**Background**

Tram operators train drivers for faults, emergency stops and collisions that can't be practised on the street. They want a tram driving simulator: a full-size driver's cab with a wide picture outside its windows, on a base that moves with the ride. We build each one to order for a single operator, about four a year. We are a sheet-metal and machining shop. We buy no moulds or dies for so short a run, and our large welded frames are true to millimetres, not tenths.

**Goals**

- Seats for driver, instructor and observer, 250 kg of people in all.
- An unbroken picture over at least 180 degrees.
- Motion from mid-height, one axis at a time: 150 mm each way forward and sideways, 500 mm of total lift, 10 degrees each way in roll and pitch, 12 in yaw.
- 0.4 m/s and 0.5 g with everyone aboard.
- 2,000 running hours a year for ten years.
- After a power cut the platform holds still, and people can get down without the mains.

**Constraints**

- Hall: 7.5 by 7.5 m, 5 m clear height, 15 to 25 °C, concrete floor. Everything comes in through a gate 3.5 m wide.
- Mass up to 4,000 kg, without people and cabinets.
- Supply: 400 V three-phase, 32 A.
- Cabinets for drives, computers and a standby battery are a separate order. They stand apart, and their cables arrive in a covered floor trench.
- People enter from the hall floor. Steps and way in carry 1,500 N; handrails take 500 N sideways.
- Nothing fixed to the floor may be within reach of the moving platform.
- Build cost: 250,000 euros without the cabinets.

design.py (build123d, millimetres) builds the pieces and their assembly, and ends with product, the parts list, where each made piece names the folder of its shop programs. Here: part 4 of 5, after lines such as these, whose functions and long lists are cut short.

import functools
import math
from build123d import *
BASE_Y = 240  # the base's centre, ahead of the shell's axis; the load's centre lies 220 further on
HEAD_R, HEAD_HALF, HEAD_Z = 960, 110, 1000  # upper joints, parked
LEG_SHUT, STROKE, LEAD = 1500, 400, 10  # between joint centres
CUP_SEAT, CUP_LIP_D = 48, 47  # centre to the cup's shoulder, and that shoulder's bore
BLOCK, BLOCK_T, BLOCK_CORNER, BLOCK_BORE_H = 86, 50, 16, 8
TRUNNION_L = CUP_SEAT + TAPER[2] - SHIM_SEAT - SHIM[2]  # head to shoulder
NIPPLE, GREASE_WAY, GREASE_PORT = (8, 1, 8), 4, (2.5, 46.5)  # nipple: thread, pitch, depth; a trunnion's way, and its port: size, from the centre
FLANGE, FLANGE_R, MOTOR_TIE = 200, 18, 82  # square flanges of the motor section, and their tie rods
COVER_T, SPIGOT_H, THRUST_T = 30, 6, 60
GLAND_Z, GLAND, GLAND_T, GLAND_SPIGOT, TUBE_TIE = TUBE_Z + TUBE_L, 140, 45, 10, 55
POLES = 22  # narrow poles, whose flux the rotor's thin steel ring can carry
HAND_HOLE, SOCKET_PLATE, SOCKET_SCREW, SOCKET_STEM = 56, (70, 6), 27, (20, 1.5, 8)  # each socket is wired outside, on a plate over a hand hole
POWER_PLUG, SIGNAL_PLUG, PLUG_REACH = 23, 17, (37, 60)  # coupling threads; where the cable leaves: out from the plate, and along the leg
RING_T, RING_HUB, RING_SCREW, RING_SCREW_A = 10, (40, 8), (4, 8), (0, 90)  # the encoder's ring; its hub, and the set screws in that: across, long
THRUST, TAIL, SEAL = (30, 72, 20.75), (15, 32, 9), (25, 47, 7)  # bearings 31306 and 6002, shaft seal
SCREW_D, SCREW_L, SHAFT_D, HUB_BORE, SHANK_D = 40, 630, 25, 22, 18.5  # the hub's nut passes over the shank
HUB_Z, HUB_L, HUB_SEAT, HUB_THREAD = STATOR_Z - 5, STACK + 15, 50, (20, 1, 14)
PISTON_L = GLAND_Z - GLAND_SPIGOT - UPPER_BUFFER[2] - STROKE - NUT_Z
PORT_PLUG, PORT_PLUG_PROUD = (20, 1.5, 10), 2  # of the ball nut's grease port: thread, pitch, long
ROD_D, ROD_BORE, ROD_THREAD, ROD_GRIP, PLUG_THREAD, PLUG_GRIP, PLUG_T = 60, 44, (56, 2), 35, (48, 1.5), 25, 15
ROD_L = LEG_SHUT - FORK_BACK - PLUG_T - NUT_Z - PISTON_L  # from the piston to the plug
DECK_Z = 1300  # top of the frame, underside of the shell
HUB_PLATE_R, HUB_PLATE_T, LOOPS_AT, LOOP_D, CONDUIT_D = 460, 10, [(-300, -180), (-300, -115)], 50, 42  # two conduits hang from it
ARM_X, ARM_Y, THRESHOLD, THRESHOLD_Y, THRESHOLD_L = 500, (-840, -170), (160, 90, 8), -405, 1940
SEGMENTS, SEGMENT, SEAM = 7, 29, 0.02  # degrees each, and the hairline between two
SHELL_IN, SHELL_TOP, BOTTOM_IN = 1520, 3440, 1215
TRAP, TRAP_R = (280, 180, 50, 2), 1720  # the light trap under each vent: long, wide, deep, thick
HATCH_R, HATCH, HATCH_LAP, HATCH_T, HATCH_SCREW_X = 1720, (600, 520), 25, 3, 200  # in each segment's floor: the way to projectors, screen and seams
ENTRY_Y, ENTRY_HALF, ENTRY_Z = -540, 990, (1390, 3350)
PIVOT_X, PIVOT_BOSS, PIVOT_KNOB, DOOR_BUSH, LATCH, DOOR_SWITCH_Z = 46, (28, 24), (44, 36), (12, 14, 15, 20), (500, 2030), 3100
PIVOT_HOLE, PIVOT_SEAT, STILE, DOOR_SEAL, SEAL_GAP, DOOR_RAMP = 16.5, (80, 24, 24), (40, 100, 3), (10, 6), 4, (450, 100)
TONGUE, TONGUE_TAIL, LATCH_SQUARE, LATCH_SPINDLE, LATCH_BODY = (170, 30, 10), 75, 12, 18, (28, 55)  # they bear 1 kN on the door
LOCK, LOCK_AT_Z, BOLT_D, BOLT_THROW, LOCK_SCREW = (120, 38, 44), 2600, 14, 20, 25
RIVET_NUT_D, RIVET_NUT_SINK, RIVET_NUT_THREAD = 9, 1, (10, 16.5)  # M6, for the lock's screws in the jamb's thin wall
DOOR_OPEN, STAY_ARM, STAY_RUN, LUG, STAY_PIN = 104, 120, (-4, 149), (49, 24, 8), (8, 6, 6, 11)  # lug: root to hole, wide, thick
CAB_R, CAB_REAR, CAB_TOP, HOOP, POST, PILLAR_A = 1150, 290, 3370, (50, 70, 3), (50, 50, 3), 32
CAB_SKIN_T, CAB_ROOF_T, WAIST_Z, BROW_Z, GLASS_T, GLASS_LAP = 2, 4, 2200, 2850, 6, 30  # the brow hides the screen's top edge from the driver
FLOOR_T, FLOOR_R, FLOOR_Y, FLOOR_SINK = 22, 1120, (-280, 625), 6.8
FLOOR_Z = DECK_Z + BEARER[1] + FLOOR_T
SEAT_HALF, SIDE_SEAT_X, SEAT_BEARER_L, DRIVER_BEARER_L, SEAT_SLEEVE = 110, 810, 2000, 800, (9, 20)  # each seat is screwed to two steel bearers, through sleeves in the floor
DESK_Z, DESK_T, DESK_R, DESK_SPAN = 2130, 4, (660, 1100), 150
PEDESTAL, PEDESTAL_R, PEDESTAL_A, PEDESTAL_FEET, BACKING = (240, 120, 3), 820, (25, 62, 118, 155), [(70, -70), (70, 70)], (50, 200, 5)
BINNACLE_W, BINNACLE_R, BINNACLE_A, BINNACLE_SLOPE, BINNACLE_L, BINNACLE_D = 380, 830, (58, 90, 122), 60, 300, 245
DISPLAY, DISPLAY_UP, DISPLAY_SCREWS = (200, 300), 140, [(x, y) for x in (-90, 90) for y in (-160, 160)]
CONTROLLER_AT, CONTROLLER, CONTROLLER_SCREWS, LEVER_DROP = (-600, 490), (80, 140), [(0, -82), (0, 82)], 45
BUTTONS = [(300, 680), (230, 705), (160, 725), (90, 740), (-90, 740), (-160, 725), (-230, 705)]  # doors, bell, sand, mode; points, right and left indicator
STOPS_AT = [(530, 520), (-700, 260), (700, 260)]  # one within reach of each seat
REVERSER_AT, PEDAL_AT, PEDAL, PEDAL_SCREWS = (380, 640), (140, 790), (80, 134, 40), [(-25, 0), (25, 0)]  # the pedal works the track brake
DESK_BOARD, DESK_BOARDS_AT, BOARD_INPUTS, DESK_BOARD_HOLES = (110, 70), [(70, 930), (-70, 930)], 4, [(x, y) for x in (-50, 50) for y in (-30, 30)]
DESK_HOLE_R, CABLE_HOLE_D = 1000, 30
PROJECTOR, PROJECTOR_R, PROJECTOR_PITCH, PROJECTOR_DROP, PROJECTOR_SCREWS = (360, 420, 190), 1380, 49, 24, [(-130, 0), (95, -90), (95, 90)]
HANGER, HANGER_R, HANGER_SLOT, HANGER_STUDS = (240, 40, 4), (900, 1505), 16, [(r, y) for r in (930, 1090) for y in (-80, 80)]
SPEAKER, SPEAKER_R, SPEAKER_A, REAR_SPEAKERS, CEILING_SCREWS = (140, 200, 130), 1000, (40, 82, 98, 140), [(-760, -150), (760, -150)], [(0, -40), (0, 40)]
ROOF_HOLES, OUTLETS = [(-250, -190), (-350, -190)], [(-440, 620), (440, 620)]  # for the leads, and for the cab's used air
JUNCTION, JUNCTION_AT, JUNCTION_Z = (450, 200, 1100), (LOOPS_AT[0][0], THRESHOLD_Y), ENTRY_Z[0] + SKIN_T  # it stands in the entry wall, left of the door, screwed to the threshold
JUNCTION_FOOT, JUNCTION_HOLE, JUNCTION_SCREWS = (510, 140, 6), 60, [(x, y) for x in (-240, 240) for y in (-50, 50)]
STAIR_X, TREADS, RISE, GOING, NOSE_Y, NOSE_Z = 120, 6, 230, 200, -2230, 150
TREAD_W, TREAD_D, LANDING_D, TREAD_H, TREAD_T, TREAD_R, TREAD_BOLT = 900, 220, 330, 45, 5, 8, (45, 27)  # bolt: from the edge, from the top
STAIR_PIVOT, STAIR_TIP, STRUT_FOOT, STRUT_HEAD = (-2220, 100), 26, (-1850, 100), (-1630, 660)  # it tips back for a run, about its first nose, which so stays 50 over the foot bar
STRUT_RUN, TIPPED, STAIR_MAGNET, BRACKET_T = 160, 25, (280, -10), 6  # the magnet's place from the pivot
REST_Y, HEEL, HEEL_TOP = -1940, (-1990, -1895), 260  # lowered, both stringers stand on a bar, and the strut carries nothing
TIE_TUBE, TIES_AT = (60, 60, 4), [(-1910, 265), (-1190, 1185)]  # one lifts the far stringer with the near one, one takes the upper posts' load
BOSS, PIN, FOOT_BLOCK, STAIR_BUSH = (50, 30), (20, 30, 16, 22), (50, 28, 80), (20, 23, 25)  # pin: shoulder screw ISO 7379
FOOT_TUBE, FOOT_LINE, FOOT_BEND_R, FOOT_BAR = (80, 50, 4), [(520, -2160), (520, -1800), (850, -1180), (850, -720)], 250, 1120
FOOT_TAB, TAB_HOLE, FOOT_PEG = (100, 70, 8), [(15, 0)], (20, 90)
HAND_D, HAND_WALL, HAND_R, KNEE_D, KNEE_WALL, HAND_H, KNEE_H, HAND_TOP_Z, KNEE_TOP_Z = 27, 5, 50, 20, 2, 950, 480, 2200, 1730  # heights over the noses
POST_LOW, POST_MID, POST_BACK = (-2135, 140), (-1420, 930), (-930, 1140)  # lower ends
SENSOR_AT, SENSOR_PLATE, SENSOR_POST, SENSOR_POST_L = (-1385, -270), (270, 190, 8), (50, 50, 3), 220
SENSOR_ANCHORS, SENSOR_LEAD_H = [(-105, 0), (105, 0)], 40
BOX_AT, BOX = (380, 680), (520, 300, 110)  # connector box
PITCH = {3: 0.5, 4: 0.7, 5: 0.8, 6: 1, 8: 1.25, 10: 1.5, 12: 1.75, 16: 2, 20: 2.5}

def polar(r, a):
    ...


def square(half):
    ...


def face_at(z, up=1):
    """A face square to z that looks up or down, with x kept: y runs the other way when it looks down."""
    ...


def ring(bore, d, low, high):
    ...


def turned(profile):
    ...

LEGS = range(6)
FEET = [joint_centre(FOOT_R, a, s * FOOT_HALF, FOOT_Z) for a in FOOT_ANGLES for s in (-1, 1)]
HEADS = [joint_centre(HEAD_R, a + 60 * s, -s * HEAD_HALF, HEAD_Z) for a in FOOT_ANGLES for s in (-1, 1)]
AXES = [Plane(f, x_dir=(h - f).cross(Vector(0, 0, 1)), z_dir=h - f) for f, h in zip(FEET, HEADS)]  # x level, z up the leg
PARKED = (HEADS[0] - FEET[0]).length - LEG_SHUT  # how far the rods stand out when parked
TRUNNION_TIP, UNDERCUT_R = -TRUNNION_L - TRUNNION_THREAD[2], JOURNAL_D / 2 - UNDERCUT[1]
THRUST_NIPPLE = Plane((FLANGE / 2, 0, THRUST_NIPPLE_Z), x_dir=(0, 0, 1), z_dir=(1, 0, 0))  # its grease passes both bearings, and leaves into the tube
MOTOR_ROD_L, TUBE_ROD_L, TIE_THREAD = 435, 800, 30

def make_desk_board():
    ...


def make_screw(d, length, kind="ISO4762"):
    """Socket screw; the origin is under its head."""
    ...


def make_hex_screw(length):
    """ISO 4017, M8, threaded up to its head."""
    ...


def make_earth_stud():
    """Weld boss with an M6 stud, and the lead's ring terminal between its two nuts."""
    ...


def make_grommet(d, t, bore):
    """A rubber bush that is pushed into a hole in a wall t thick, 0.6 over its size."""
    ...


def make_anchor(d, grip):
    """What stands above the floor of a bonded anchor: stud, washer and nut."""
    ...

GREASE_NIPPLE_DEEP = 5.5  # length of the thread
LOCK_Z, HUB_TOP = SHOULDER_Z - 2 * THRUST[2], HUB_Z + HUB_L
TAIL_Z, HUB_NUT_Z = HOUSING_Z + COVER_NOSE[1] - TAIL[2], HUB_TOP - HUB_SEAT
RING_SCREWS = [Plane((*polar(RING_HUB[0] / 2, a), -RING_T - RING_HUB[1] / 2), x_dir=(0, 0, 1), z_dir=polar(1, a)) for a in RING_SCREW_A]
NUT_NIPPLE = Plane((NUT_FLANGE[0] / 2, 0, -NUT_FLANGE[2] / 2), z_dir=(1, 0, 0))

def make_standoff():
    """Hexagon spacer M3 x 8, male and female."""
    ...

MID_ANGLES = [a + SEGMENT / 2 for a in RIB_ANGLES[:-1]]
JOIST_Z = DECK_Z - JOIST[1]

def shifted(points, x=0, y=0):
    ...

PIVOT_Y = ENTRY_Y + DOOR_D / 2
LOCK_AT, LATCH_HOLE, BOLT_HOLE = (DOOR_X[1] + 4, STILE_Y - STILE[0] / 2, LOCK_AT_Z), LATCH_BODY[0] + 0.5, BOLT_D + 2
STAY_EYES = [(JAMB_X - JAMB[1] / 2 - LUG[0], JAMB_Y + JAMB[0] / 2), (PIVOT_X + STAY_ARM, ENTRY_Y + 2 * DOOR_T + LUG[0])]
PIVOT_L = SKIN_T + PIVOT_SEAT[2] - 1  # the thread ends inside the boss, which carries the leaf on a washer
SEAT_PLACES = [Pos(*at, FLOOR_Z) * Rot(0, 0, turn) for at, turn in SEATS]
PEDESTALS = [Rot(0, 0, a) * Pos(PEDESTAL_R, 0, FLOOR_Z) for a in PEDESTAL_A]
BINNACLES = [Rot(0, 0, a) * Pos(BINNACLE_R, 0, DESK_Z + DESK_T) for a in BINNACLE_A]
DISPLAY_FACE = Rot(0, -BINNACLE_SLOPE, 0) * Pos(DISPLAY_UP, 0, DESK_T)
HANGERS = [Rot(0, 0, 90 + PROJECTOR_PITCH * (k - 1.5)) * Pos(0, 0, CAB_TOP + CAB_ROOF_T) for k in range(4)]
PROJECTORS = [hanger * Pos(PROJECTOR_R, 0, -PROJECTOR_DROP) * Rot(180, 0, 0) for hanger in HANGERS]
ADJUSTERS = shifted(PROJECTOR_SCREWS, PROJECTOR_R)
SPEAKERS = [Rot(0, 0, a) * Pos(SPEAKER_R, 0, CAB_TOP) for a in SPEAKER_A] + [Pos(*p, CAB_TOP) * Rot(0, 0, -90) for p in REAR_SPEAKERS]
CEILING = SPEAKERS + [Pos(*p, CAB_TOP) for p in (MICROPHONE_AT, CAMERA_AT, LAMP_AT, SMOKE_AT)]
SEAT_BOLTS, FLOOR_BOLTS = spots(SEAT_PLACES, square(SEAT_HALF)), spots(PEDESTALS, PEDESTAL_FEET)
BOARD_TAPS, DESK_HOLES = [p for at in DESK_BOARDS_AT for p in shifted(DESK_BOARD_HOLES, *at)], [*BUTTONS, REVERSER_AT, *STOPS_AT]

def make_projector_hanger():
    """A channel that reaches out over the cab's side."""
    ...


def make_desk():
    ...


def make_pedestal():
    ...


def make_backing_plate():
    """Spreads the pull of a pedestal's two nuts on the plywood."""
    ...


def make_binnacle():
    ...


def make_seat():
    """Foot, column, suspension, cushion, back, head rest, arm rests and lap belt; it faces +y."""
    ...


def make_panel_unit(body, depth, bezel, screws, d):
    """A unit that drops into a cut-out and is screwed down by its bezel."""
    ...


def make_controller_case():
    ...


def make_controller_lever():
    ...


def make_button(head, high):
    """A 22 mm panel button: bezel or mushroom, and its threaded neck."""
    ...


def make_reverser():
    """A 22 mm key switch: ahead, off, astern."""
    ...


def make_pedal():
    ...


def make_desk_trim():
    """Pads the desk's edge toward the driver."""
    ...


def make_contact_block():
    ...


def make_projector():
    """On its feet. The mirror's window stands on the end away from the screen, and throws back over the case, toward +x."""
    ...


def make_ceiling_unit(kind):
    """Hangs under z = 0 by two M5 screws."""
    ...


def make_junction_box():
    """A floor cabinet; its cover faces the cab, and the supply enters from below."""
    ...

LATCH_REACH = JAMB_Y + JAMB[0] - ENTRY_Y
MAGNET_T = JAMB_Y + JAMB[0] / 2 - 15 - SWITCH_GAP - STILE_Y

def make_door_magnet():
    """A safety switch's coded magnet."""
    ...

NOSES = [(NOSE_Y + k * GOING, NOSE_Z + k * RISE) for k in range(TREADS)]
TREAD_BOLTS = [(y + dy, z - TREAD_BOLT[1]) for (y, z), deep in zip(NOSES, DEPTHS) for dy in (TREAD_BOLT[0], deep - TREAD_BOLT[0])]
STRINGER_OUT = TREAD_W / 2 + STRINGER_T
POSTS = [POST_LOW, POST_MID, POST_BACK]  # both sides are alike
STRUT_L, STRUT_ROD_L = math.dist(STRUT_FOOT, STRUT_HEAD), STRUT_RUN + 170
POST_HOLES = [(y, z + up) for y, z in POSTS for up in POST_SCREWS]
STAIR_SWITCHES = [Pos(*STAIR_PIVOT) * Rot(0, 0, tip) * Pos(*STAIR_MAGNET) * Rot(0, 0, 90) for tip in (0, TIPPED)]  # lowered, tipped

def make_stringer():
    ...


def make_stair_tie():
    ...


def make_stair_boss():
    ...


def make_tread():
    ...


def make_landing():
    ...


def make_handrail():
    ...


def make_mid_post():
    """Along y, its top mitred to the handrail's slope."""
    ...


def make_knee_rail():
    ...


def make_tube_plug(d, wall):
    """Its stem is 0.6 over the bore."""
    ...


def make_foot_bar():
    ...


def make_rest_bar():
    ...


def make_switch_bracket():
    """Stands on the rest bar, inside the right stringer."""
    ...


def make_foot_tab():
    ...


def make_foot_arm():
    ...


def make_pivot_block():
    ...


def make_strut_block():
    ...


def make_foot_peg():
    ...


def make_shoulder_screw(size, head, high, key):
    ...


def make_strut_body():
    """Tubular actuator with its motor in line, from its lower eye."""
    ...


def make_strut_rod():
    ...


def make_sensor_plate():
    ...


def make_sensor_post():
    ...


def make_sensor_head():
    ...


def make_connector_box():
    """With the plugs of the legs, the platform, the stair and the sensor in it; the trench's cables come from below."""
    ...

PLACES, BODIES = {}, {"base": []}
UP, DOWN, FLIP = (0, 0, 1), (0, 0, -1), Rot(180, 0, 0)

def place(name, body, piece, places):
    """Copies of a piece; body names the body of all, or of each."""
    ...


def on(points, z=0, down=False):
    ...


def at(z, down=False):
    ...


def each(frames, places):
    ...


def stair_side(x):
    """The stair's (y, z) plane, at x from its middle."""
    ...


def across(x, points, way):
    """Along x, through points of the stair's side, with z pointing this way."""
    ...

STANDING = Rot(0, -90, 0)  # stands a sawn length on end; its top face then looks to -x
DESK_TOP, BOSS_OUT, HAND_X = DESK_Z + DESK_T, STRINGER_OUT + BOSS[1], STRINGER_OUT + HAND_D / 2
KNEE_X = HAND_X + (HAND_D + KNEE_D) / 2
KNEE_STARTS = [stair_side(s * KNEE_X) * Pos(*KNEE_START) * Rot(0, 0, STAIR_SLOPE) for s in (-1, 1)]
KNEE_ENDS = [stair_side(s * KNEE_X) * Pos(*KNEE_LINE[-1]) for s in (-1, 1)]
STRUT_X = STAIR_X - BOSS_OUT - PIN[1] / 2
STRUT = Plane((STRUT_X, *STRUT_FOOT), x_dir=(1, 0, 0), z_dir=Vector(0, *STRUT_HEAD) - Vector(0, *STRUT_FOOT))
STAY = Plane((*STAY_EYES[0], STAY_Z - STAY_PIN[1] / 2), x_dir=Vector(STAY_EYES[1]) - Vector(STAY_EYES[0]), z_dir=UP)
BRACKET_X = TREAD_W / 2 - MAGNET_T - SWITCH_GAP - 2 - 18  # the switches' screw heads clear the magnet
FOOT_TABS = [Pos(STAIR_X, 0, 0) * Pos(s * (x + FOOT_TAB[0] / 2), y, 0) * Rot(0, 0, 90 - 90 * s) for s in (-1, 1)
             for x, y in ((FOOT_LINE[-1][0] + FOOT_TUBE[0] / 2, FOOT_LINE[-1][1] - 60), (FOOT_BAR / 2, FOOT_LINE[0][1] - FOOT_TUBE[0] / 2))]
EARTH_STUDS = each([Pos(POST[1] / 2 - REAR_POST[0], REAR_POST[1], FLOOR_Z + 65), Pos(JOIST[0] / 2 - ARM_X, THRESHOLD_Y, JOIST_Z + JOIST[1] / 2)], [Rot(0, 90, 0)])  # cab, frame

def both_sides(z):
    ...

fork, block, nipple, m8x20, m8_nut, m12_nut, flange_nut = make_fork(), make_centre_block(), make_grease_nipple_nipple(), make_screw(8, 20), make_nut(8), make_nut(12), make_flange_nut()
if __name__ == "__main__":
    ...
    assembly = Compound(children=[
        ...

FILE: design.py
        *place("Seat", "platform", make_seat(), SEAT_PLACES),  # Seat
        *place("Seat screw", "platform", make_screw(8, 45), each(SEAT_PLACES, on(square(SEAT_HALF), 10))),  # Seat screw
        *place("Pedestal", "platform", make_pedestal(), PEDESTALS),  # Pedestal
        *place("Pedestal screw", "platform", make_screw(8, 45), each(PEDESTALS, on(PEDESTAL_FEET, PEDESTAL[2]))),  # Pedestal screw
        *place("Backing plate", "platform", make_backing_plate(), each(PEDESTALS, at(-FLOOR_T - BACKING[2]))),  # Backing plate
        *place("Floor nut", "platform", flange_nut, on(FLOOR_BOLTS, FLOOR_Z - FLOOR_T - BACKING[2], True)),  # Floor nut
        *place("Desk", "platform", make_desk(), at(DESK_Z)),  # Desk
        *place("Desk trim", "platform", make_desk_trim(), at(DESK_Z)),  # Desk trim
        *place("Desk grommet", "platform", make_grommet(CABLE_HOLE_D, DESK_T, CABLE_HOLE_D - 6), on([polar(DESK_HOLE_R, a) for a in BINNACLE_A], DESK_TOP)),  # Desk grommet
        *place("Binnacle", "platform", make_binnacle(), BINNACLES),  # Binnacle
        *place("Display", "platform", make_panel_unit(DISPLAY, 45, (DISPLAY[0] + 24, DISPLAY[1] + 40), DISPLAY_SCREWS, 4), each(BINNACLES, [DISPLAY_FACE])),  # Display
        *place("Display screw", "platform", make_screw(4, 10, "ISO7380"), each(each(BINNACLES, [DISPLAY_FACE]), on(DISPLAY_SCREWS, 5))),  # Display screw
        *place("Controller case", "platform", make_controller_case(), on([CONTROLLER_AT], DESK_TOP)),  # Controller case
        *place("Controller lever", "lever", make_controller_lever(), on([CONTROLLER_AT], DESK_TOP - LEVER_DROP)),  # Controller lever
        *place("Controller screw", "platform", make_screw(4, 10, "ISO7380"), on(shifted(CONTROLLER_SCREWS, *CONTROLLER_AT), DESK_TOP + 5)),  # Controller screw
        *place("Push button", "platform", make_button(28, 14), on(BUTTONS, DESK_TOP)),  # Push button
        *place("Stop button", ["platform"] * 3 + ["base"], make_button(40, 34), on(STOPS_AT, DESK_TOP) + on([BOX_AT], BOX[2])),  # Stop button
        *place("Reverser", "platform", make_reverser(), on([REVERSER_AT], DESK_TOP)),  # Reverser
        *place("Contact block", "platform", make_contact_block(), on(DESK_HOLES, DESK_Z)),  # Contact block
        *place("Desk spacer", "platform", make_standoff(), on(BOARD_TAPS, DESK_Z, True)),  # Desk spacer
        *place("Desk board", "platform", make_desk_board(), on(DESK_BOARDS_AT, DESK_Z - 8, True)),  # Desk board
        *place("Desk board screw", "platform", make_screw(3, 6), on(BOARD_TAPS, DESK_Z - 9.6, True)),  # Desk board screw
        *place("Pedal", "platform", make_pedal(), on([PEDAL_AT], FLOOR_Z)),  # Pedal
        *place("Pedal screw", "platform", make_screw(6, 30, "ISO7380"), on(shifted(PEDAL_SCREWS, *PEDAL_AT), FLOOR_Z - FLOOR_T, True)),  # Pedal screw
        *place("Junction box", "platform", make_junction_box(), on([JUNCTION_AT], JUNCTION_Z)),  # Junction box
        *place("Junction screw", "platform", m8x20, on(shifted(JUNCTION_SCREWS, *JUNCTION_AT), JUNCTION_Z + JUNCTION_FOOT[2])),  # Junction screw
        *place("Threshold grommet", "platform", make_grommet(JUNCTION_HOLE, THRESHOLD[2], JUNCTION_HOLE - 6), on([JUNCTION_AT], DECK_Z, True)),  # Threshold grommet
        *place("Hanger stud", "platform", make_screw(8, 20, "ISO7380"), each(HANGERS, on(HANGER_STUDS, -CAB_ROOF_T, True))),  # Hanger stud
        *place("Projector hanger", "platform", make_projector_hanger(), HANGERS),  # Projector hanger
        *place("Hanger nut", "platform", flange_nut, each(HANGERS, on(HANGER_STUDS, HANGER[2]))),  # Hanger nut
        *place("Projector", "platform", make_projector(), PROJECTORS),  # Projector
        *place("Projector screw", "platform", make_hex_screw(45), each(HANGERS, on(ADJUSTERS, HANGER[2]))),  # Projector screw
        *place("Projector nut", "platform", flange_nut, each(HANGERS, on(ADJUSTERS, 0, True))),  # Projector nut
        *place("Speaker", "platform", make_ceiling_unit("speaker"), SPEAKERS),  # Speaker
        *place("Microphone", "platform", make_ceiling_unit("microphone"), CEILING[-4:-3]),  # Microphone
        *place("Camera", "platform", make_ceiling_unit("camera"), CEILING[-3:-2]),  # Camera
        *place("Cab lamp", "platform", make_ceiling_unit("lamp"), CEILING[-2:-1]),  # Cab lamp
        *place("Smoke detector", "platform", make_ceiling_unit("detector"), CEILING[-1:]),  # Smoke detector
        *place("Ceiling screw", "platform", make_screw(5, 12, "ISO7380"), each(CEILING, on(CEILING_SCREWS, CAB_ROOF_T))),  # Ceiling screw
        *place("Lead grommet", "platform", make_grommet(12, CAB_ROOF_T, 6), each(CEILING, at(CAB_ROOF_T))),  # Lead grommet
        *place("Roof grommet", "platform", make_grommet(2 * CABLE_HOLE_D, CAB_ROOF_T, 2 * CABLE_HOLE_D - 6), on(ROOF_HOLES, CAB_TOP + CAB_ROOF_T)),  # Roof grommet
        *place("Loop grommet", "platform", make_grommet(LOOP_D, HUB_PLATE_T, CONDUIT_D), on(LOOPS_AT, JOIST_Z)),  # Loop grommet
        *place("Earth stud", "platform", make_earth_stud(), EARTH_STUDS),  # Earth stud
        # stair
        *place("Foot bar", "base", make_foot_bar(), on([(STAIR_X, FOOT_LINE[0][1] - FOOT_TUBE[0] / 2)])),  # Foot bar
        *place("Foot arm", "base", make_foot_arm(), each([Pos(STAIR_X, 0, 0)], both_sides((0, FOOT_TUBE[1])))),  # Foot arm
        *place("Rest bar", "base", make_rest_bar(), on([(STAIR_X, REST_Y)])),  # Rest bar
        *place("Switch bracket", "base", make_switch_bracket(), [stair_side(BRACKET_X - BRACKET_T)]),  # Switch bracket
        *place("Foot tab", "base", make_foot_tab(), FOOT_TABS),  # Foot tab
        *place("Small anchor", "base", make_anchor(12, FOOT_TAB[2]), each(FOOT_TABS, on(TAB_HOLE)) + on(shifted(SENSOR_ANCHORS, *SENSOR_AT))),  # Small anchor
        *place("Foot peg", "base", make_foot_peg(), on([(STAIR_X + s * FOOT_LINE[-1][0], FOOT_LINE[-1][1] - 25) for s in (-1, 1)], FOOT_TUBE[1])),  # Foot peg
        *place("Pivot block", "base", make_pivot_block(), on([(STAIR_X + s * (BOSS_OUT + PIN[1] / 2), STAIR_PIVOT[0]) for s in (-1, 1)], FOOT_TUBE[1])),  # Pivot block
        *place("Strut block", "base", make_strut_block(), on([(STAIR_X - BOSS_OUT - PIN[1] - FOOT_BLOCK[1] / 2, STRUT_FOOT[0])], FOOT_TUBE[1])),  # Strut block
        *place("Stair bush", "base", turned(ring(STAIR_BUSH[0] + 0.03, STAIR_BUSH[1], -STAIR_BUSH[2] / 2, STAIR_BUSH[2] / 2)), [p for s in (-1, 1) for p in across(s * (BOSS_OUT + PIN[1] / 2), [STAIR_PIVOT], s)]),  # Stair bush
        *place("Stair pin", ["stair"] * 3 + ["base"], make_shoulder_screw(PIN, 30, 14, 10), [p for s in (-1, 1) for p in across(s * (BOSS_OUT + PIN[1]), [STAIR_PIVOT], s)] + across(-BOSS_OUT - PIN[1], [STRUT_HEAD], -1) + across(-BOSS_OUT, [STRUT_FOOT], 1)),  # Stair pin
        *place("Strut", "strut", make_strut_body(), [STRUT.location]),  # Strut
        *place("Strut rod", "strut rod", make_strut_rod(), [STRUT.location * Pos(0, 0, STRUT_L)]),  # Strut rod
        *place("Stringer", "stair", make_stringer(), [stair_side(-STRINGER_OUT), stair_side(TREAD_W / 2)]),  # Stringer

        *place("Stair tie", "stair", make_stair_tie(), [Pos(STAIR_X, *p) for p in TIES_AT]),  # Stair tie
        *place("Stair magnet", "stair", make_door_magnet(), [stair_side(TREAD_W / 2 - MAGNET_T) * STAIR_SWITCHES[0]]),  # Stair magnet
        *place("Stair boss", "stair", make_stair_boss(), across(-STRINGER_OUT, [STAIR_PIVOT, STRUT_HEAD], -1) + across(STRINGER_OUT, [STAIR_PIVOT], 1)),  # Stair boss
        *place("Tread", "stair", make_tread(), [Pos(STAIR_X, y + TREAD_D / 2, z) for y, z in NOSES[:-1]]),  # Tread
        *place("Landing", "stair", make_landing(), [Pos(STAIR_X, NOSES[-1][0] + LANDING_D / 2, NOSES[-1][1])]),  # Landing
        *place("Tread screw", "stair", make_screw(6, 12), [p for s in (-1, 1) for p in across(s * (TREAD_W / 2 - TREAD_T), TREAD_BOLTS, -s)]),  # Tread screw
        *place("Handrail", "stair", make_handrail(), [stair_side(s * HAND_X) for s in (-1, 1)]),  # Handrail
        *place("Mid post", "stair", make_mid_post(), [stair_side(s * HAND_X) * Pos(*POST_MID) for s in (-1, 1)]),  # Mid post
        *place("Post screw", "stair", make_screw(8, 35, "ISO7380"), [p for s in (-1, 1) for p in across(s * (STRINGER_OUT + HAND_D), POST_HOLES, s)]),  # Post screw
        *place("Knee rail", "stair", make_knee_rail(), [stair_side(s * KNEE_X) for s in (-1, 1)]),  # Knee rail
        *place("Knee rail plug", "stair", make_tube_plug(KNEE_D, KNEE_WALL), [p for start, end in zip(KNEE_STARTS, KNEE_ENDS) for p in (start * Rot(0, 90, 0), end * Rot(0, -90, 0))]),  # Knee rail plug
        *place("Tube plug", "stair", make_tube_plug(HAND_D, HAND_WALL), [Pos(STAIR_X + s * HAND_X, *p) for s in (-1, 1) for p in POSTS]),  # Tube plug
        # on the floor
        *place("Sensor plate", "base", make_sensor_plate(), on([SENSOR_AT])),  # Sensor plate
        *place("Sensor post", "base", make_sensor_post(), [Pos(*SENSOR_AT, SENSOR_PLATE[2]) * Rot(0, 0, 180) * Pos(SENSOR_POST[1] / 2, 0, 0) * STANDING]),  # Sensor post
        *place("Post grommet", "base", make_grommet(12, SENSOR_POST[2], 6), [Pos(SENSOR_AT[0] + SENSOR_POST[1] / 2, SENSOR_AT[1], SENSOR_PLATE[2] + SENSOR_LEAD_H) * Rot(0, 90, 0)]),  # Post grommet
        *place("Park sensor", "base", make_sensor_head(), on([SENSOR_AT], SENSOR_PLATE[2] + SENSOR_POST_L)),  # Park sensor
        *place("Connector box", "base", make_connector_box(), on([BOX_AT])),  # Connector box
    ])

    # ============================================================ the product
    def every(*pieces):
        return [copy for piece in pieces for copy in PLACES if copy.rpartition("-")[0] == piece]

    def share(piece, k, of=6):
        """The copies of a piece on leg k, or in the k-th of so many like groups."""
        copies = every(piece)
        return copies[k * len(copies) // of:(k + 1) * len(copies) // of]

    def numbers(v):
        return [round(c, 4) for c in v]

    def way(frame, local):
        return numbers((frame * Pos(local)).position - frame.position)

    def made(material, finish, *names, **more):
        return {name: {"folder": name.lower().replace(" ", "_"), "material": material, "finish": finish, **more} for name in names}

    def bought(what, finish, material, grams, *names, **more):
        return {name: {"bought": what, "finish": finish, "material": material, "grams": grams, **more} for name in names}

    def standard(what, *names, **more):
        return {name: {"bought": what, **more} for name in names}

    def thread(male, d, z0, z1, pitch=None, points=((0, 0),)):
        return [{"male": male, "d": d, "pitch": pitch or PITCH[d], "from": [*p, z0], "to": [*p, z1]} for p in points]

    def female_thread(face, d, pitch, depth):
        return {"male": False, "d": d, "pitch": pitch, "from": numbers(face.origin), "to": numbers(face.origin - face.z_dir * depth)}

    def nipple_thread(face):
        return [female_thread(face, *NIPPLE)]

    S355, S235, ALLOY, BILLET, SHEET = "structural steel S355", "mild steel S235", "alloy steel 42CrMo4", "aluminium 6061-T6", "aluminium 5052-H32"
    BLACK, WHITE, GREY, DARK = "black paint", "white paint", "grey paint", "#23262b paint"
    ENCODER = "magnetic encoder ring and reader 64, bore 25 with two M4 set screw threads, absolute 18 bit, 5 V"
    BLOCK_THREADS = [{"male": False, "d": 20, "pitch": 1.5, "from": [*polar(BLOCK / 2 - BLOCK_BORE_H, a), 0], "to": [*polar(11, a), 0]} for a in (0, 90, 180, 270)]
    MOTOR = f"frameless servo motor 150 x 120, {POLES} poles, 29 N m at 13 A, 70 N m peak at 33 A, 2400 rpm, 560 V, with thermistor"
    BALL_SCREW = "ball screw and nut 40 x 10, six circuits, thread 630 long, 72 kN"
    DOOR_LATCH = "quarter-turn compression latch with knob, spindle 18, sprung detents of 1 N m at shut and open"
    DOOR_LOCK = "solenoid guard-locking bolt 24 V 8 W, locked by current, monitored, with a luminous escape knob, bolt 14, throw 20, holds 5 kN"
    DOOR_STAY = "telescopic friction stay with a cushioned end stop, 330 between eyes, stroke 153, 100 N"
    STAIR_DRIVE = "electric linear actuator 24 V 8 A, 8000 N, 8 mm/s, stroke 160, self-locking, with end switches and a hand crank"
    SOCKET_THREAD = thread(True, SOCKET_STEM[0], 0, -SOCKET_STEM[2], SOCKET_STEM[1])
    pieces = {
        **made(S355, BLACK, "Floor pad", "Head pad", "Frame pad"),
        **made(S355, "#1c1c1e zinc steel", "Base fork"),
        **made(S355, "#1c1c1e zinc steel", "Leg fork", folder="fork"),
        **made(S355, "zinc steel", "Top fork", folder="fork"),
        **made(S355, "zinc steel", "Rod fork"),
        **made(ALLOY, "blackened steel", "Foot block", "Head block", folder="centre_block", threads=BLOCK_THREADS + nipple_thread(face_at(BLOCK_T / 2))),
        **made(ALLOY, "zinc steel", "Trunnion", threads=thread(True, 20, -TRUNNION_L, TRUNNION_TIP, 1.5)),
        **made(BILLET, BLACK, "Rear cover", threads=thread(False, 12, COVER_T, 0, points=square(MOTOR_TIE))),
        **made(BILLET, BLACK, "Thrust housing", threads=thread(False, 12, THRUST_T, THRUST_T - 24, points=square(TUBE_TIE)) + nipple_thread(THRUST_NIPPLE)),
        **made(BILLET, BLACK, "Motor housing"),
        **made(SHEET, BLACK, "Socket plate"),
        **made(BILLET, "aluminium", "Rotor hub"),
        **made("steel C45", "blackened steel", "Bearing cap", "Striker"),
        **made(S355, BLACK, "Outer tube"),
        **made(S355, "#c9b44a zinc steel", "Gland"),
        **made("steel C45", "blackened steel", "Motor tie rod", threads=thread(True, 12, 0, TIE_THREAD) + thread(True, 12, MOTOR_ROD_L, MOTOR_ROD_L - TIE_THREAD)),
        **made("steel C45", "blackened steel", "Tube tie rod", threads=thread(True, 12, 0, TIE_THREAD) + thread(True, 12, TUBE_ROD_L, TUBE_ROD_L - TIE_THREAD)),
        **made("aluminium 7075-T6", "aluminium", "Piston", threads=thread(False, ROD_THREAD[0], PISTON_L, PISTON_L - ROD_GRIP - 3, ROD_THREAD[1])),
        **made("steel C45", "chrome", "Rod", threads=thread(True, ROD_THREAD[0], 0, -ROD_GRIP, ROD_THREAD[1]) + thread(False, PLUG_THREAD[0], ROD_L, ROD_L - PLUG_GRIP - 3, PLUG_THREAD[1])),
        **made(ALLOY, "zinc steel", "Rod plug", threads=thread(True, PLUG_THREAD[0], 0, -PLUG_GRIP, PLUG_THREAD[1])),
        **made("FR4", "green", "Leg board", "Desk board"),
        **made(S355, BLACK, "Short beam", "Long beam", "Spine", "Hub plate", "Outrigger", "Wing beam", "Sill arm", "Threshold", "Long bearer", "Short bearer", "Sill frame",
               "Seat bearer", "Driver bearer", "Bearer stool"),
        **made(SHEET, "aluminium", "Encoder plate", "Tread", "Landing"),
        **made(S355, "zinc steel", "Middle grating", "Side grating"),
        # all that faces the projection room, but for the screen, is sprayed matt black
        **made(SHEET, WHITE, "Lower skin", "Upper skin", inside=BLACK),
        **made(SHEET, DARK, "Band skin", inside=BLACK),
        **made(SHEET, BLACK, "Bottom plate", "Rib", "Screen rail", "Upper rail", "Light trap", "Hatch cover"),
        **made("foam", "black rubber", "Cab collar"),
        **made(SHEET, WHITE, "Rim plate", "Screen panel", "Wing", "Entry wall", "Air box", "Door"),
        **made(SHEET, WHITE, "Stay lug", threads=thread(False, STAY_PIN[2], 0, LUG[2])),
        **made(SHEET, BLACK, "Vent", "Roof hub"),
        **made(SHEET, "#343c40 paint", "Roof panel", "Aft roof panel"),
        **made(SHEET, DARK, "Dark wall"),
        **made("aluminium 6063-T6", BLACK, "Kerb", "Roof rib", "Aft roof rib", "Header", "Seam strap"),
        **made("aluminium 6063-T6", WHITE, "Hinge jamb", "Latch jamb", "Door stile", "Door ramp"),
        **made(BILLET, WHITE, "Door boss"),
        **made(BILLET, WHITE, "Wall boss", threads=thread(False, 16, 0, PIVOT_SEAT[2], 1.5)),
        **made(ALLOY, "zinc steel", "Door pivot", threads=thread(True, 16, 0, -PIVOT_L, 1.5)),
        **made(S235, GREY, "Foot hoop", "Top hoop", "Cab post", "Rear roof beam", "Front roof beam", "Cab skin", "Cab brow", "Cab roof"),
        **made(S235, BLACK, "Projector hanger", "Backing plate"),
        **made(S235, "dark grey paint", "Desk", "Pedestal", "Binnacle"),
        **made("plywood", "dark grey paint", "Rear floor", "Front floor"),
        **made(S235, BLACK, "Foot bar", "Foot arm", "Rest bar", "Foot tab", "Foot peg", "Pivot block", "Strut block", "Stair tie", "Stair boss",
               "Knee rail", "Sensor plate", "Sensor post", "Switch bracket"),
        **made(S355, BLACK, "Stringer", "Handrail", "Mid post", "Guard", "Guard foot"),
        # bought for the legs
        **bought("bonded anchor M20 with washer and nut", "zinc steel", "steel", 220, "Pad anchor"),
        **bought("bonded anchor M12 with washer and nut", "zinc steel", "steel", 45, "Small anchor"),
        **bought("taper roller bearing 32006, 30 x 55 x 17", "ground steel", "bearing steel 100Cr6", 56, "Bearing cup"),
        **bought("taper roller bearing 32006, 30 x 55 x 17", "ground steel", "bearing steel 100Cr6", 114, "Bearing cone"),
        **bought("steep taper roller bearing 31306, 30 x 72 x 20.75, 47 kN, matched in pairs face to face", "ground steel", "bearing steel 100Cr6", 195, "Thrust bearing outer ring", "Thrust bearing inner ring"),
        **standard("BEARING 6002", "Tail bearing outer ring", "Tail bearing inner ring"),
        **bought(BALL_SCREW, "bright steel", "bearing steel", 7400, "Ball screw",
                 threads=thread(True, THRUST[0], LOCK_Z - 10, LOCK_Z + 1.5, 1.5) + thread(True, HUB_THREAD[0], HUB_NUT_Z - HUB_THREAD[2], HUB_NUT_Z + 1, HUB_THREAD[1])),
        **bought(BALL_SCREW, "grey steel", "bearing steel", 1470, "Ball nut", threads=nipple_thread(NUT_NIPPLE)),
        **bought("grease nipple M8x1, DIN 71412 B, 45 degrees", "zinc steel", "zinc steel", 6.9, "Foot nipple", "Head nipple", "Thrust nipple", threads=thread(True, NIPPLE[0], -GREASE_NIPPLE_DEEP, 0, NIPPLE[1])),
        **bought("flush grease nipple M8x1, DIN 3405 A", "zinc steel", "steel", 3, "Nut nipple", threads=thread(True, NIPPLE[0], 0, -5.5, NIPPLE[1])),
        **bought("taper screw plug M20 x 1.5 with a hexagon socket, DIN 906", "blackened steel", "steel", 19, "Port plug", threads=thread(True, PORT_PLUG[0], 0, -PORT_PLUG[2], PORT_PLUG[1])),
        **bought("grease seal 30 x 47 x 4, nbr", "black rubber", "rubber NBR", 6, "Joint seal"),
        **bought("shim ring DIN 988, 20 x 28 x 0.5", "bright steel", "steel", 1.2, "Trunnion shim"),
        **bought("self-locking shaft nut M30 x 1.5", "blackened steel", "steel", 55, "Bearing nut", threads=thread(False, 30, 0, 9, 1.5)),
        **bought("self-locking shaft nut M20 x 1", "blackened steel", "steel", 30, "Hub nut", threads=thread(False, 20, 0, 9, 1)),
        **bought("parallel key DIN 6885 A 8 x 7 x 22", "steel", "steel", 9, "Brake key"),
        **bought("parallel key DIN 6885 A 6 x 6 x 40", "steel", "steel", 11, "Hub key"),
        **bought(MOTOR, "copper", "laminated silicon steel and copper", 7200, "Stator"),
        **bought(MOTOR, "nickel", "steel ring with neodymium magnets", 2600, "Rotor"),
        **bought("spring-applied holding brake 64 N m, 24 V 45 W, bore 25, 148 x 64, flange", "zinc steel", "steel", 4800, "Brake"),
        **bought("spring-applied holding brake 64 N m, 24 V 45 W, bore 25, 148 x 64, flange", "black", "steel hub, aluminium disc with linings", 415, "Brake disc"),
        **bought(ENCODER, "zinc", "zinc die casting", 32, "Encoder reader"),
        **bought(ENCODER, "black", "steel", 250, "Encoder ring", threads=[female_thread(hole, RING_SCREW[0], PITCH[RING_SCREW[0]], (RING_HUB[0] - SHAFT_D) / 2) for hole in RING_SCREWS]),
        **bought("wrapped composite bush 60 x 65 x 40", "bronze", "steel, bronze and PTFE", 150, "Rod bush"),
        **bought("rod wiper 60 x 70 x 7 in a steel case", "black rubber", "rubber NBR", 20, "Wiper"),
        **bought("rotary shaft seal 25 x 47 x 7, type A, nbr", "black rubber", "rubber NBR", 14, "Shaft seal"),
        **bought("polyurethane buffer 94 x 50 x 80, 90 Shore A", "#d8a030 rubber", "TPU", 480, "Lower buffer"),
        **bought("polyurethane buffer 99 x 66 x 60, 92 Shore A", "#d8a030 rubber", "TPU", 310, "Upper buffer"),
        **bought("scarf-cut guide tape 25 x 1.5", "brown plastic", "PTFE", 27, "Guide band", flexible=True),
        **bought("round power socket M23, 3 + PE + 4, 630 V, 30 A steady and 60 A for 5 s, M20 x 1.5 stem", "nickel", "brass", 60, "Socket", threads=SOCKET_THREAD + thread(True, POWER_PLUG, 8, 20, 1)),
        **bought("angled round power plug M23, 3 + PE + 4, keyed, 630 V, 30 A steady and 60 A for 5 s", "nickel", "zinc die casting", 150, "Plug", threads=thread(False, POWER_PLUG, 8, 20, 1)),
        **bought("round signal socket M17, 12 poles, 60 V 3 A, M20 x 1.5 stem", "nickel", "brass", 45, "Signal socket", threads=SOCKET_THREAD + thread(True, SIGNAL_PLUG, 8, 20, 1)),
        **bought("angled round signal plug M17, 12 poles, keyed, 60 V 3 A", "nickel", "zinc die casting", 85, "Signal plug", threads=thread(False, SIGNAL_PLUG, 8, 20, 1)),
        **bought("inductive proximity switch M12 x 1, 4 mm on all metals, 24 V, PNP, with a screw-terminal M12 plug", "nickel", "brass", 30, "Limit switch", threads=thread(True, 12, 0, -9.5, 1)),
        **bought("breather filter M12 x 1", "nickel", "brass", 30, "Breather", threads=thread(True, 12, 0, -8, 1)),
        **bought("brass cable gland M12 x 1.5", "nickel", "brass", 15, "Lead gland", threads=thread(True, 12, 0, -8, 1.5)),
        **bought("male-female hexagon standoff M3 x 8 + 4", "brass", "brass", 1.5, "Leg spacer", "Desk spacer", threads=thread(True, 3, 0, -4) + thread(False, 3, 8, 2)),
        **bought("dowel pin ISO 8734 6 m6 x 16", "steel", "steel", 3.5, "Rod dowel"),
        **bought("dowel pin ISO 8734 12 m6 x 40", "steel", "steel", 35, "Frame dowel"),
        # bought for the cab, the door and the stair
        **bought("tram seat on a sprung pedestal, with arm rests and a lap belt", "#27304a fabric", "steel, foam and cloth", 45000, "Seat"),
        **bought("steel spacer sleeve 9 x 20 x 22", "zinc steel", "steel", 43, "Seat sleeve"),
        **bought("panel display 14 inch, 24 V 25 W", "black plastic", "aluminium and glass", 3000, "Display"),
        **bought("master controller with detents and dead man's switch, 24 V", "black plastic", "steel", 3200, "Controller case"),
        **bought("master controller with detents and dead man's switch, 24 V", "black plastic", "steel", 400, "Controller lever"),
        **bought("industrial push button 22 mm, 24 V", "yellow plastic", "PA6", 20, "Push button", threads=thread(True, 22, 0, -20, 1.5)),
        **bought("emergency stop button 22 mm, 40 mm head, twist release", "red plastic", "PA6", 35, "Stop button", threads=thread(True, 22, 0, -20, 1.5)),
        **bought("key switch 22 mm, three positions, maintained, 24 V", "chrome", "zinc die casting", 40, "Reverser", threads=thread(True, 22, 0, -20, 1.5)),
        **bought("foot switch, momentary, 24 V 3 A, with two M6 threads", "black plastic", "ABS", 300, "Pedal", threads=thread(False, 6, 0, 12, points=PEDAL_SCREWS)),
        **bought("rubber edge trim 26 x 20 for 4 mm sheet", "black rubber", "rubber EPDM", 700, "Desk trim"),
        **bought("two-pole contact block with its mounting nut, 24 V 3 A", "grey plastic", "PA6", 30, "Contact block", threads=thread(False, 22, 0, -18, 1.5)),
        **bought("floor cabinet 450 x 200 x 1100 with RCD, breakers, earth bar, glands, 24 V supply with a sealed 7 Ah standby battery, network switch, seven fibre video receivers and amplifier, 230 V 16 A",
                 "grey paint", "steel", 40000, "Junction box"),  # a bought enclosure, fitted out and wired by the maker
        **bought("ultra-short-throw mirror projector 16:10, throw ratio 0.33, 103% offset, with warp and edge blending, 230 V 500 W", "dark grey plastic", "PC-ABS", 18000, "Projector",
                 threads=thread(False, 8, 0, 26, points=PROJECTOR_SCREWS)),
        **bought("intercom microphone with its own loudspeaker, 24 V 3 W", "black plastic", "ABS", 120, "Microphone", threads=thread(False, 5, 0, -12, points=CEILING_SCREWS)),
        **bought("loudspeaker box 8 ohm 40 W", "black plastic", "ABS", 2200, "Speaker", threads=thread(False, 5, 0, -12, points=CEILING_SCREWS)),
        **bought("dome camera 24 V 4 W", "white plastic", "ABS", 450, "Camera", threads=thread(False, 5, 0, -12, points=CEILING_SCREWS)),
        **bought("cab and emergency lamp 24 V 10 W, with its own NiMH battery for 3 hours", "white plastic", "PC", 950, "Cab lamp", threads=thread(False, 5, 0, -12, points=CEILING_SCREWS)),
        **bought("smoke detector 24 V", "white plastic", "ABS", 180, "Smoke detector", threads=thread(False, 5, 0, -12, points=CEILING_SCREWS)),
        **bought("axial fan 120 x 120 x 38, 24 V 7 W, 185 m3/h", "black plastic", "PBT-GF30", 260, "Fan"),
        **bought("finger guard for a 120 fan", "zinc steel", "steel", 60, "Fan guard"),
        **bought("coded non-contact safety switch 24 V, two channels", "yellow plastic", "PA6", 70, "Door switch", "Stair switch"),
        **bought("coded magnet 70 x 16 x 10", "yellow plastic", "PA6", 30, "Door magnet", "Stair magnet"),
        **bought(DOOR_LOCK, "red paint", "aluminium and steel", 750, "Door lock"),
        **bought(DOOR_LOCK, "stainless steel", "stainless steel", 70, "Lock bolt"),
        **bought(DOOR_STAY, "stainless steel", "stainless steel", 190, "Door stay"),
        **bought(DOOR_STAY, "stainless steel", "stainless steel", 115, "Stay rod"),
        **bought("shoulder screw 8 x 6, M6, 12.9, zinc flake coated", "zinc steel", "steel", 10, "Stay pin", threads=thread(True, STAY_PIN[2], -STAY_PIN[1], -STAY_PIN[1] - STAY_PIN[3])),
        **bought("self-adhesive soft foam seal 10 x 6", "black rubber", "foam", 10, "Door seal"),
        **bought("polyurethane glazing bead 20 x 4", "black rubber", "TPU", 220, "Windscreen bead"),
        **bought("polyurethane glazing bead 20 x 4", "black rubber", "TPU", 80, "Side bead"),
        **bought("two-part epoxy resin filler", WHITE, "epoxy resin", 15, "Screen filler"),
        **bought("curved laminated windscreen 6 mm", "clear", "glass", 24700, "Windscreen"),
        **bought("curved toughened side window 6 mm", "clear", "glass", 9200, "Side window"),
        **bought(DOOR_LATCH, "stainless steel", "stainless steel", 190, "Latch housing", threads=thread(True, LATCH_BODY[0], -30, -LATCH_BODY[1], 1.5)),
        **bought(DOOR_LATCH, "stainless steel", "stainless steel", 560, "Latch knob", threads=thread(False, 8, 0.2 - LATCH_REACH - TONGUE[2], 24 - LATCH_REACH - TONGUE[2])),
        **bought("latch tongue 30 x 10 with inside handle, square 12", "zinc steel", "steel C45", 365, "Latch tongue"),
        **bought("large washer M8, DIN 9021, 8.4 x 24 x 2", "zinc steel", "steel", 6, "Tongue washer"),
        **bought("panel nut M28 x 1.5", "zinc steel", "steel", 24, "Latch nut", threads=thread(False, LATCH_BODY[0], 0, 6, 1.5)),
        **bought("flanged composite bush 12 x 14 x 15", "bronze", "steel, bronze and PTFE", 6, "Door bush"),
        **bought("ground thrust washer 12 x 25 x 3", "stainless steel", "stainless steel", 9, "Door washer"),
        **bought("shim washer 12 x 24 x 2", "stainless steel", "stainless steel", 5, "Door shim"),
        **bought("plain bearing bush, PTFE-lined, bore 20, 23 outside, 25 long", "bronze", "steel, bronze and PTFE", 19, "Stair bush"),
        **bought("shoulder screw 20 x 30, M16, ISO 7379, 12.9, zinc flake coated", "zinc steel", "steel", 180, "Stair pin", threads=thread(True, 16, -PIN[1], -PIN[1] - PIN[3])),
        **bought(STAIR_DRIVE, "white paint", "aluminium", 5400, "Strut"),
        **bought(STAIR_DRIVE, "stainless steel", "stainless steel", 1050, "Strut rod"),
        **bought("push-in rubber cable bush for a 12 hole, bore 6", "black rubber", "rubber EPDM", 1, "Lead grommet", "Post grommet"),
        **bought("push-in rubber cable bush for a 30 hole, bore 24", "black rubber", "rubber EPDM", 3, "Desk grommet"),
        **bought("push-in rubber cable bush for a 60 hole, bore 54", "black rubber", "rubber EPDM", 6, "Roof grommet"),
        **bought("push-in rubber cable bush for a 60 hole in 8 plate, bore 54", "black rubber", "rubber EPDM", 9, "Threshold grommet"),
        **bought("slit rubber strain-relief bush for a 50 hole, which grips a corrugated conduit of 42", "black rubber", "rubber EPDM", 10, "Loop grommet"),
        **bought("rubber end plug for tube 27 x 5", "black rubber", "rubber EPDM", 8, "Tube plug"),
        **bought("rubber end plug for tube 20 x 2", "black rubber", "rubber EPDM", 5, "Knee rail plug"),
        **bought("ultrasonic distance sensor 24 V", "black plastic", "PBT-GF30", 90, "Park sensor"),
        **bought("floor connector box with keyed M23 power and M17 signal plugs, two conduit glands and a stop button's contact block, 630 V", BLACK, "steel", 12000, "Connector box",
                 threads=thread(False, 22, BOX[2], BOX[2] - 22, 1.5)),  # a bought enclosure, fitted out and wired by the maker
        # screws and nuts; the machine shakes, so every screw without a locking nut or flange gets thread lock
        **standard("ISO4762 M3x6", "Leg board screw", "Desk board screw"), **standard("ISO4762 M3x14", "Reader screw"), **standard("ISO4026 M4x8", "Ring screw"),
        **standard("ISO4762 M4x12", "Socket plate screw"), **standard("ISO4762 M4x25", "Switch screw"), **standard("ISO4762 M4x45", "Fan screw"), **standard("ISO4762 M6x80", "Brake screw"),
        **standard("ISO4762 M6x12", "Tread screw"), **standard("ISO4762 M6x25", "Lock screw"), **standard("ISO4762 M8x12", "Wall screw"), **standard("ISO4762 M8x20", "Seam screw", "Junction screw"),
        **standard("ISO4762 M8x35", "Nut screw", "Guard screw"), **standard("ISO4762 M8x45", "Seat screw", "Pedestal screw"), **standard("ISO4762 M8x70", "Cap screw"), **standard("ISO4017 M8x45", "Projector screw"),
        **standard("ISO4762 M12x40", "Leg fork screw"), **standard("ISO4762 M12x45", "Base fork screw", "Top fork screw"),
        **standard("ISO4762 M12x25", "Cab screw"), **standard("ISO4762 M16x45", "Rod fork screw", "Frame screw"),
        **standard("ISO7380 M4x10", "Display screw", "Controller screw"), **standard("ISO7380 M5x8", "Vent screw", finish="blackened steel"),
        **standard("ISO7380 M5x12", "Screen screw", "Ceiling screw"), **standard("ISO7380 M8x20", "Tongue screw", "Hanger stud"), **standard("ISO7380 M8x35", "Post screw", finish="stainless steel"),
        **standard("ISO7380 M6x16", "Grating screw"), **standard("ISO7380 M6x30", "Pedal screw"),
        **standard("ISO7380 M8x20", "Wing screw", finish=WHITE), **standard("ISO10642 M6x30", "Floor screw"),
        **standard("ISO7040 M8", "Seam nut", "Wing nut"), **standard("ISO7040 M12", "Tie nut", "Cab nut", finish="zinc steel"),
        **bought("self-locking flange nut M8, DIN 6926", "zinc steel", "steel", 8, "Floor nut", "Hanger nut", "Projector nut", threads=thread(False, 8, 0, 9.4)),
        **bought("blind rivet nut M6, countersunk head, knurled, sheet 3-5.5, steel", "zinc steel", "steel", 4.5, "Rivet nut", threads=thread(False, 6, *[-z for z in RIVET_NUT_THREAD])),
        **bought("serrated flange screw M6 x 12, DIN 6921", "zinc steel", "steel", 7, "Shell screw", "Hatch screw", threads=thread(True, 6, 0, -12)),
        **bought("serrated flange screw M6 x 16, DIN 6921", "blackened steel", "steel", 8, "Kerb screw", threads=thread(True, 6, 0, -16)),
        **bought("earth weld boss 25 x 8 with an M6 stud, two nuts and a ring terminal", "zinc steel", "steel", 40, "Earth stud"),
    }

    # ------------------------------------------------------------ joins; all welds are MIG or TIG fillets and stitches
    def pairs(how, these, those):
        """Joins copy by copy; one on the shorter side takes its even share of the other."""
        many = max(len(these), len(those))
        return [[these[k * len(these) // many], those[k * len(those) // many], how] for k in range(many)]

    def alike(how, *both):
        return [join for a, b in both for join in pairs(how, every(a), every(b))]

    def four_forks(i):
        return [f"{fork} fork-{i + 1}" for fork in ("Base", "Leg", "Rod", "Top")]

    joins = [
        *[join for name in ("Bearing cup", "Joint seal") for join in pairs("press", every(name), [fork for i in LEGS for fork in four_forks(i)])],
        *alike("press", ("Rod dowel", "Rod fork"), ("Rod bush", "Gland"), ("Wiper", "Gland"), ("Shaft seal", "Thrust housing"),
               ("Thrust bearing inner ring", "Ball screw"), ("Tail bearing inner ring", "Ball screw"), ("Frame dowel", "Head pad"),
               ("Door bush", "Door boss"), ("Stair bush", "Pivot block"), ("Park sensor", "Sensor post"),
               ("Desk grommet", "Desk"), ("Lead grommet", "Cab roof"), ("Roof grommet", "Cab roof"), ("Loop grommet", "Hub plate"), ("Threshold grommet", "Threshold"), ("Post grommet", "Sensor post")),
        *pairs("press", every("Tube plug"), [f"{rail}-{k}" for k in (1, 2) for rail in ("Handrail", "Mid post", "Handrail")]),
        *pairs("press", every("Knee rail plug"), every("Knee rail")), *alike("crimp", ("Rivet nut", "Latch jamb")),
        *alike("glue", ("Stator", "Motor housing"), ("Rotor", "Rotor hub"), ("Lower buffer", "Bearing cap"), ("Upper buffer", "Gland"), ("Door magnet", "Door stile"),
               ("Door seal", "Latch jamb"), ("Desk trim", "Desk"), ("Windscreen", "Windscreen bead"), ("Screen panel", "Screen rail"), ("Screen panel", "Upper rail"), ("Screen filler", "Seam strap")),
        *[join for name in ("Screen panel", "Screen rail", "Upper rail") for k in (0, 1) for join in pairs("glue", every("Seam strap"), every(name)[k:SEGMENTS - 1 + k])],
        *pairs("glue", every("Cab collar"), every("Bottom plate")[:4] + every("Bottom plate")[3:]),
        *[join for beads in ("Windscreen bead", "Side bead") for join in pairs("glue", every(beads), every("Cab skin", "Cab brow"))],
        *pairs("glue", every("Side bead"), every("Side window") * 2), ["Stair magnet-1", "Stringer-2", "glue"],
        # resin fills the gap round each anchor; what holds the pad down is the anchor's nut and its shank in the floor
        *alike("glue", ("Pad anchor", "Floor pad")), *pairs("glue", every("Small anchor"), every("Foot tab") + ["Sensor plate-1"] * 2),
        *alike("weld", ("Frame pad", "Short beam"), ("Short beam", "Long beam"), ("Spine", "Hub plate"), ("Outrigger", "Hub plate"), ("Wing beam", "Hub plate"),
               ("Sill arm", "Threshold"), ("Sill arm", "Sill frame"), ("Guard", "Guard foot"), ("Rib", "Bottom plate"), ("Rib", "Lower skin"), ("Rib", "Band skin"), ("Rib", "Upper skin"), ("Rib", "Rim plate"),
               ("Rib", "Screen rail"), ("Rib", "Upper rail"), ("Light trap", "Rim plate"),
               ("Roof panel", "Kerb"), ("Roof rib", "Roof hub"), ("Aft roof rib", "Aft roof panel"), ("Header", "Dark wall"), ("Entry wall", "Dark wall"), ("Air box", "Dark wall"),
               ("Hinge jamb", "Entry wall"), ("Latch jamb", "Entry wall"), ("Wall boss", "Entry wall"), ("Door ramp", "Entry wall"), ("Door boss", "Door"), ("Door stile", "Door"),
               ("Cab post", "Foot hoop"), ("Cab post", "Top hoop"), ("Rear roof beam", "Top hoop"), ("Front roof beam", "Top hoop"), ("Cab skin", "Foot hoop"), ("Cab brow", "Top hoop"),
               ("Cab roof", "Top hoop"), ("Pedestal", "Desk"), ("Binnacle", "Desk"), ("Foot arm", "Foot bar"), ("Foot arm", "Rest bar"), ("Switch bracket", "Rest bar"), ("Handrail", "Mid post"),
               ("Knee rail", "Handrail"), ("Knee rail", "Mid post"), ("Sensor post", "Sensor plate")),
        *pairs("weld", every("Short beam"), ["Long beam-3", "Long beam-1", "Long beam-2"]),
        *pairs("weld", ["Spine-1"], ["Long beam-1", "Short beam-3"]),
        *pairs("weld", every("Outrigger"), ["Long beam-2"] * 3 + ["Long beam-3"] * 3),
        *pairs("weld", every("Wing beam"), ["Short beam-2", "Short beam-1"]),
        *pairs("weld", every("Sill arm"), ["Long beam-1"]),
        *pairs("weld", ["Long bearer-1"], every("Sill arm")),
        *pairs("weld", ["Seat bearer-1"], every("Wing beam")), *pairs("weld", ["Seat bearer-2"], every("Bearer stool")), *pairs("weld", every("Bearer stool"), every("Long beam")[1:]),
        *[[bearer, f"Outrigger-{k}", "weld"] for bearer, ks in (("Seat bearer-2", (1, 6)), ("Driver bearer-1", (2, 3, 4, 5)), ("Long bearer-2", (2, 5)), ("Short bearer-1", (3, 4)), ("Short bearer-2", (3, 4))) for k in ks],
        *pairs("weld", every("Roof panel"), every("Roof rib")[:-1]), *pairs("weld", every("Roof panel"), every("Roof rib")[1:]),
        *pairs("weld", ["Aft roof panel-1"], ["Roof panel-1", "Roof panel-7"]),
        *pairs("weld", every("Earth stud"), ["Cab post-1", "Sill arm-1"]), *pairs("weld", every("Stay lug"), ["Latch jamb-1", "Door-1"]),
        *[[tie, stringer, "weld"] for tie in every("Stair tie") for stringer in every("Stringer")],
        *pairs("weld", every("Foot tab"), ["Foot arm-2", "Foot bar-1", "Foot arm-1", "Foot bar-1"]),
        *pairs("weld", every("Foot peg", "Pivot block", "Strut block"), ["Foot arm-2", "Foot arm-1", "Foot bar-1", "Foot bar-1", "Foot arm-2"]),
        *pairs("weld", every("Stair boss"), ["Stringer-1", "Stringer-1", "Stringer-2"]),
        *pairs("weld", every("Handrail", "Mid post"), every("Stringer") * 2),
    ]

    # ------------------------------------------------------------ joints: each leg lifts and swings at both ends, and its rod may turn in the tube
    def joint(name, kind, on_body, moves, point, axis, span=None, **more):
        return {"name": name, "type": kind, "on": on_body, "moves": moves, "at": numbers(point), "axis": numbers(axis), **({"range": span} if span else {}), **more}

    LIFT, SWING = [-20, 40], [-30, 30]
    joints, loops = [], []
    for n, (axis, head) in enumerate(zip(AXES, HEADS), 1):
        joints += [joint(f"foot lift {n}", "hinge", "base", f"foot cross {n}", axis.origin, axis.x_dir, LIFT),
                   joint(f"foot swing {n}", "hinge", f"foot cross {n}", f"leg {n}", axis.origin, axis.y_dir, SWING),
                   joint(f"screw {n}", "hinge", f"leg {n}", f"screw {n}", axis.origin, axis.z_dir),
                   joint(f"leg {n}", "turn-slide", f"leg {n}", f"rod {n}", axis.origin, axis.z_dir, {"slide": [0, STROKE], "turn": [-60, 60]}, after={"strut": STRUT_RUN}),
                   joint(f"head swing {n}", "hinge", f"rod {n}", f"head cross {n}", head, axis.y_dir, SWING)]
        loops += [{"between": [f"head cross {n}", "platform"], "at": numbers(head + axis.x_dir * s * (CUP_SEAT + 7)), "axis": numbers(axis.x_dir)} for s in (-1, 1)]  # one at each bearing
    joints += [joint("head lift 1", "hinge", "head cross 1", "platform", HEADS[0], AXES[0].x_dir, [-LIFT[1], -LIFT[0]]),
               joint("door", "hinge", "platform", "door", (PIVOT_X, PIVOT_Y, 0), DOWN, [0, DOOR_OPEN], after={"latch": 90}, holds_by=["Latch tongue-1", "Latch jamb-1"]),
               joint("latch", "hinge", "door", "latch", (LATCH[0], ENTRY_Y, LATCH[1]), (0, -1, 0), [0, 90], holds_by=["Latch knob-1", "Latch housing-1"]),
               joint("stay swing", "hinge", "platform", "stay", STAY.origin, UP, [0, 20], after={"latch": 90}),
               joint("stay", "slide", "stay", "stay rod", STAY.origin, STAY.x_dir, list(STAY_RUN), after={"latch": 90}, holds_by=["Stay rod-1", "Door stay-1"]),
               joint("bolt", "slide", "platform", "bolt", LOCK_AT, (-1, 0, 0), [0, BOLT_THROW]),
               joint("lever", "hinge", "platform", "lever", (*CONTROLLER_AT, DESK_TOP - LEVER_DROP), (-1, 0, 0), [-30, 30], holds_by=["Controller lever-1", "Controller case-1"]),
               joint("stair", "hinge", "base", "stair", (STAIR_X, *STAIR_PIVOT), (1, 0, 0), [0, STAIR_TIP]),
               joint("strut swing", "hinge", "base", "strut", STRUT.origin, (1, 0, 0), [0, 30]),
               joint("strut", "slide", "strut", "strut rod", STRUT.origin, STRUT.z_dir, [0, STRUT_RUN])]
    loops = loops[2:] + [{"between": ["strut rod", "stair"], "at": [STRUT_X, *STRUT_HEAD], "axis": [1, 0, 0]},
                         {"between": ["stay rod", "door"], "at": [*STAY_EYES[1], STAY.origin.Z], "axis": [0, 0, 1]}]

    # With 2500 kg on the legs and any one axis at its end, a leg holds up to 12.8 kN, which is 18 N m on its brake;
    # at 0.5 g it pushes 22 kN at most, and the motor gives 64 N m, of which its own inertia takes 25.
    MOTOR_NM, MOTOR_PEAK_NM, MOTOR_RPM, EFFICIENCY = 29, 70, 2400, 0.9
    NEWTONS_PER_NM = 2 * math.pi * EFFICIENCY * 1000 / LEAD
    drives = [{"joint": f"leg {n}.slide", "by": [f"Stator-{n}", f"Rotor-{n}"], "rated": round(MOTOR_NM * NEWTONS_PER_NM), "peak": round(MOTOR_PEAK_NM * NEWTONS_PER_NM),
               "speed": MOTOR_RPM * LEAD / 60, "brake": True} for n in range(1, 7)]
    drives.append({"joint": "strut", "by": ["Strut-1", "Strut rod-1"], "rated": 8000, "peak": 8000, "speed": 8, "brake": True})
    drives.append({"joint": "bolt", "by": ["Door lock-1", "Lock bolt-1"], "rated": 15, "peak": 30, "speed": 200})
    # the rod's own turn also adds to the stroke, 0.03 a degree, which the controller takes off
    couples = [{"follows": f"screw {n}", "drive": f"leg {n}.slide", "ratio": -360 / LEAD, "between": [f"Ball screw-{n}", f"Ball nut-{n}"], "unit": True} for n in range(1, 7)]

    def pose(surge=0, sway=0, heave=0, roll=0, pitch=0, yaw=0):
        """The six strokes for a pose of the platform about mid-height."""
        centre = Vector(0, BASE_Y, HEAD_Z)
        move = Pos(centre + Vector(sway, surge, 295 + heave)) * Rot(pitch, roll, yaw) * Pos(-centre)
        return {f"leg {n}.slide": round(((move * Pos(h)).position - f).length - LEG_SHUT - PARKED, 1) for n, (f, h) in enumerate(zip(FEET, HEADS), 1)}

    show = [{"move": {"bolt": BOLT_THROW}, "seconds": 0.2}, {"move": {"strut": STRUT_RUN}, "seconds": 0.8}, {"move": pose(), "seconds": 0.9},
            {"move": {**pose(surge=120, pitch=9), "lever": 25}, "seconds": 0.9},
            {"move": pose(sway=-100, roll=8, yaw=6), "seconds": 0.9}, {"move": pose(sway=100, roll=-8, yaw=-6), "seconds": 1.1},
            {"move": {**pose(surge=-80, pitch=-9), "lever": -25}, "seconds": 0.9},
            {"move": {**pose(heave=200), "lever": 0}, "seconds": 0.7}, {"move": dict.fromkeys(pose(), 0), "seconds": 1.2}, {"move": {"strut": 0}, "seconds": 0.8},
            {"move": {"bolt": 0}, "seconds": 0.2}]

    # ------------------------------------------------------------ order of assembly
    def fit(copies, local=UP, travel=120):
        """Each copy comes along this axis of its own; those that come the same way share a step."""
        steps = {}
        for copy in copies:
            steps.setdefault(tuple(way(PLACES[copy], local)), []).append(copy)
        return [{"put": names, "from": list(side), "travel": travel} for side, names in steps.items()]

    def bring(copies, side=UP, travel=300):
        return [{"put": copies, "from": numbers(side), "travel": travel}]

    def singly(copies, side=UP, travel=300):
        return [step for copy in copies for step in bring([copy], side, travel)]

    def thread_in(copies, *moves):
        """Straight moves, from the place outward."""
        return [{"put": copies, "path": [numbers(move) for move in moves]}]

    def from_below(copies, lift=70):
        """One by one, in under the shell, up through the nearest hatch, across, and then along its own axis."""
        steps = []
        for copy in copies:
            clear = (PLACES[copy] * Pos(0, 0, lift)).position
            hatch = min((Vector(*polar(HATCH_R, a), min(clear.Z, SHELL_TOP - 3 * TRAP[2])) for a in MID_ANGLES), key=lambda p: (p - clear).length)
            steps += thread_in([copy], clear - PLACES[copy].position, hatch - clear, (0, 0, DECK_Z - 150 - hatch.Z), (hatch.X, hatch.Y, 0))
        return steps

    def start(*copies):
        return [{"put": list(copies)}]

    def group(name, steps, side=UP, travel=300):
        return [{"group": name, "steps": steps}, *bring([f"@{name}"], side, travel)]
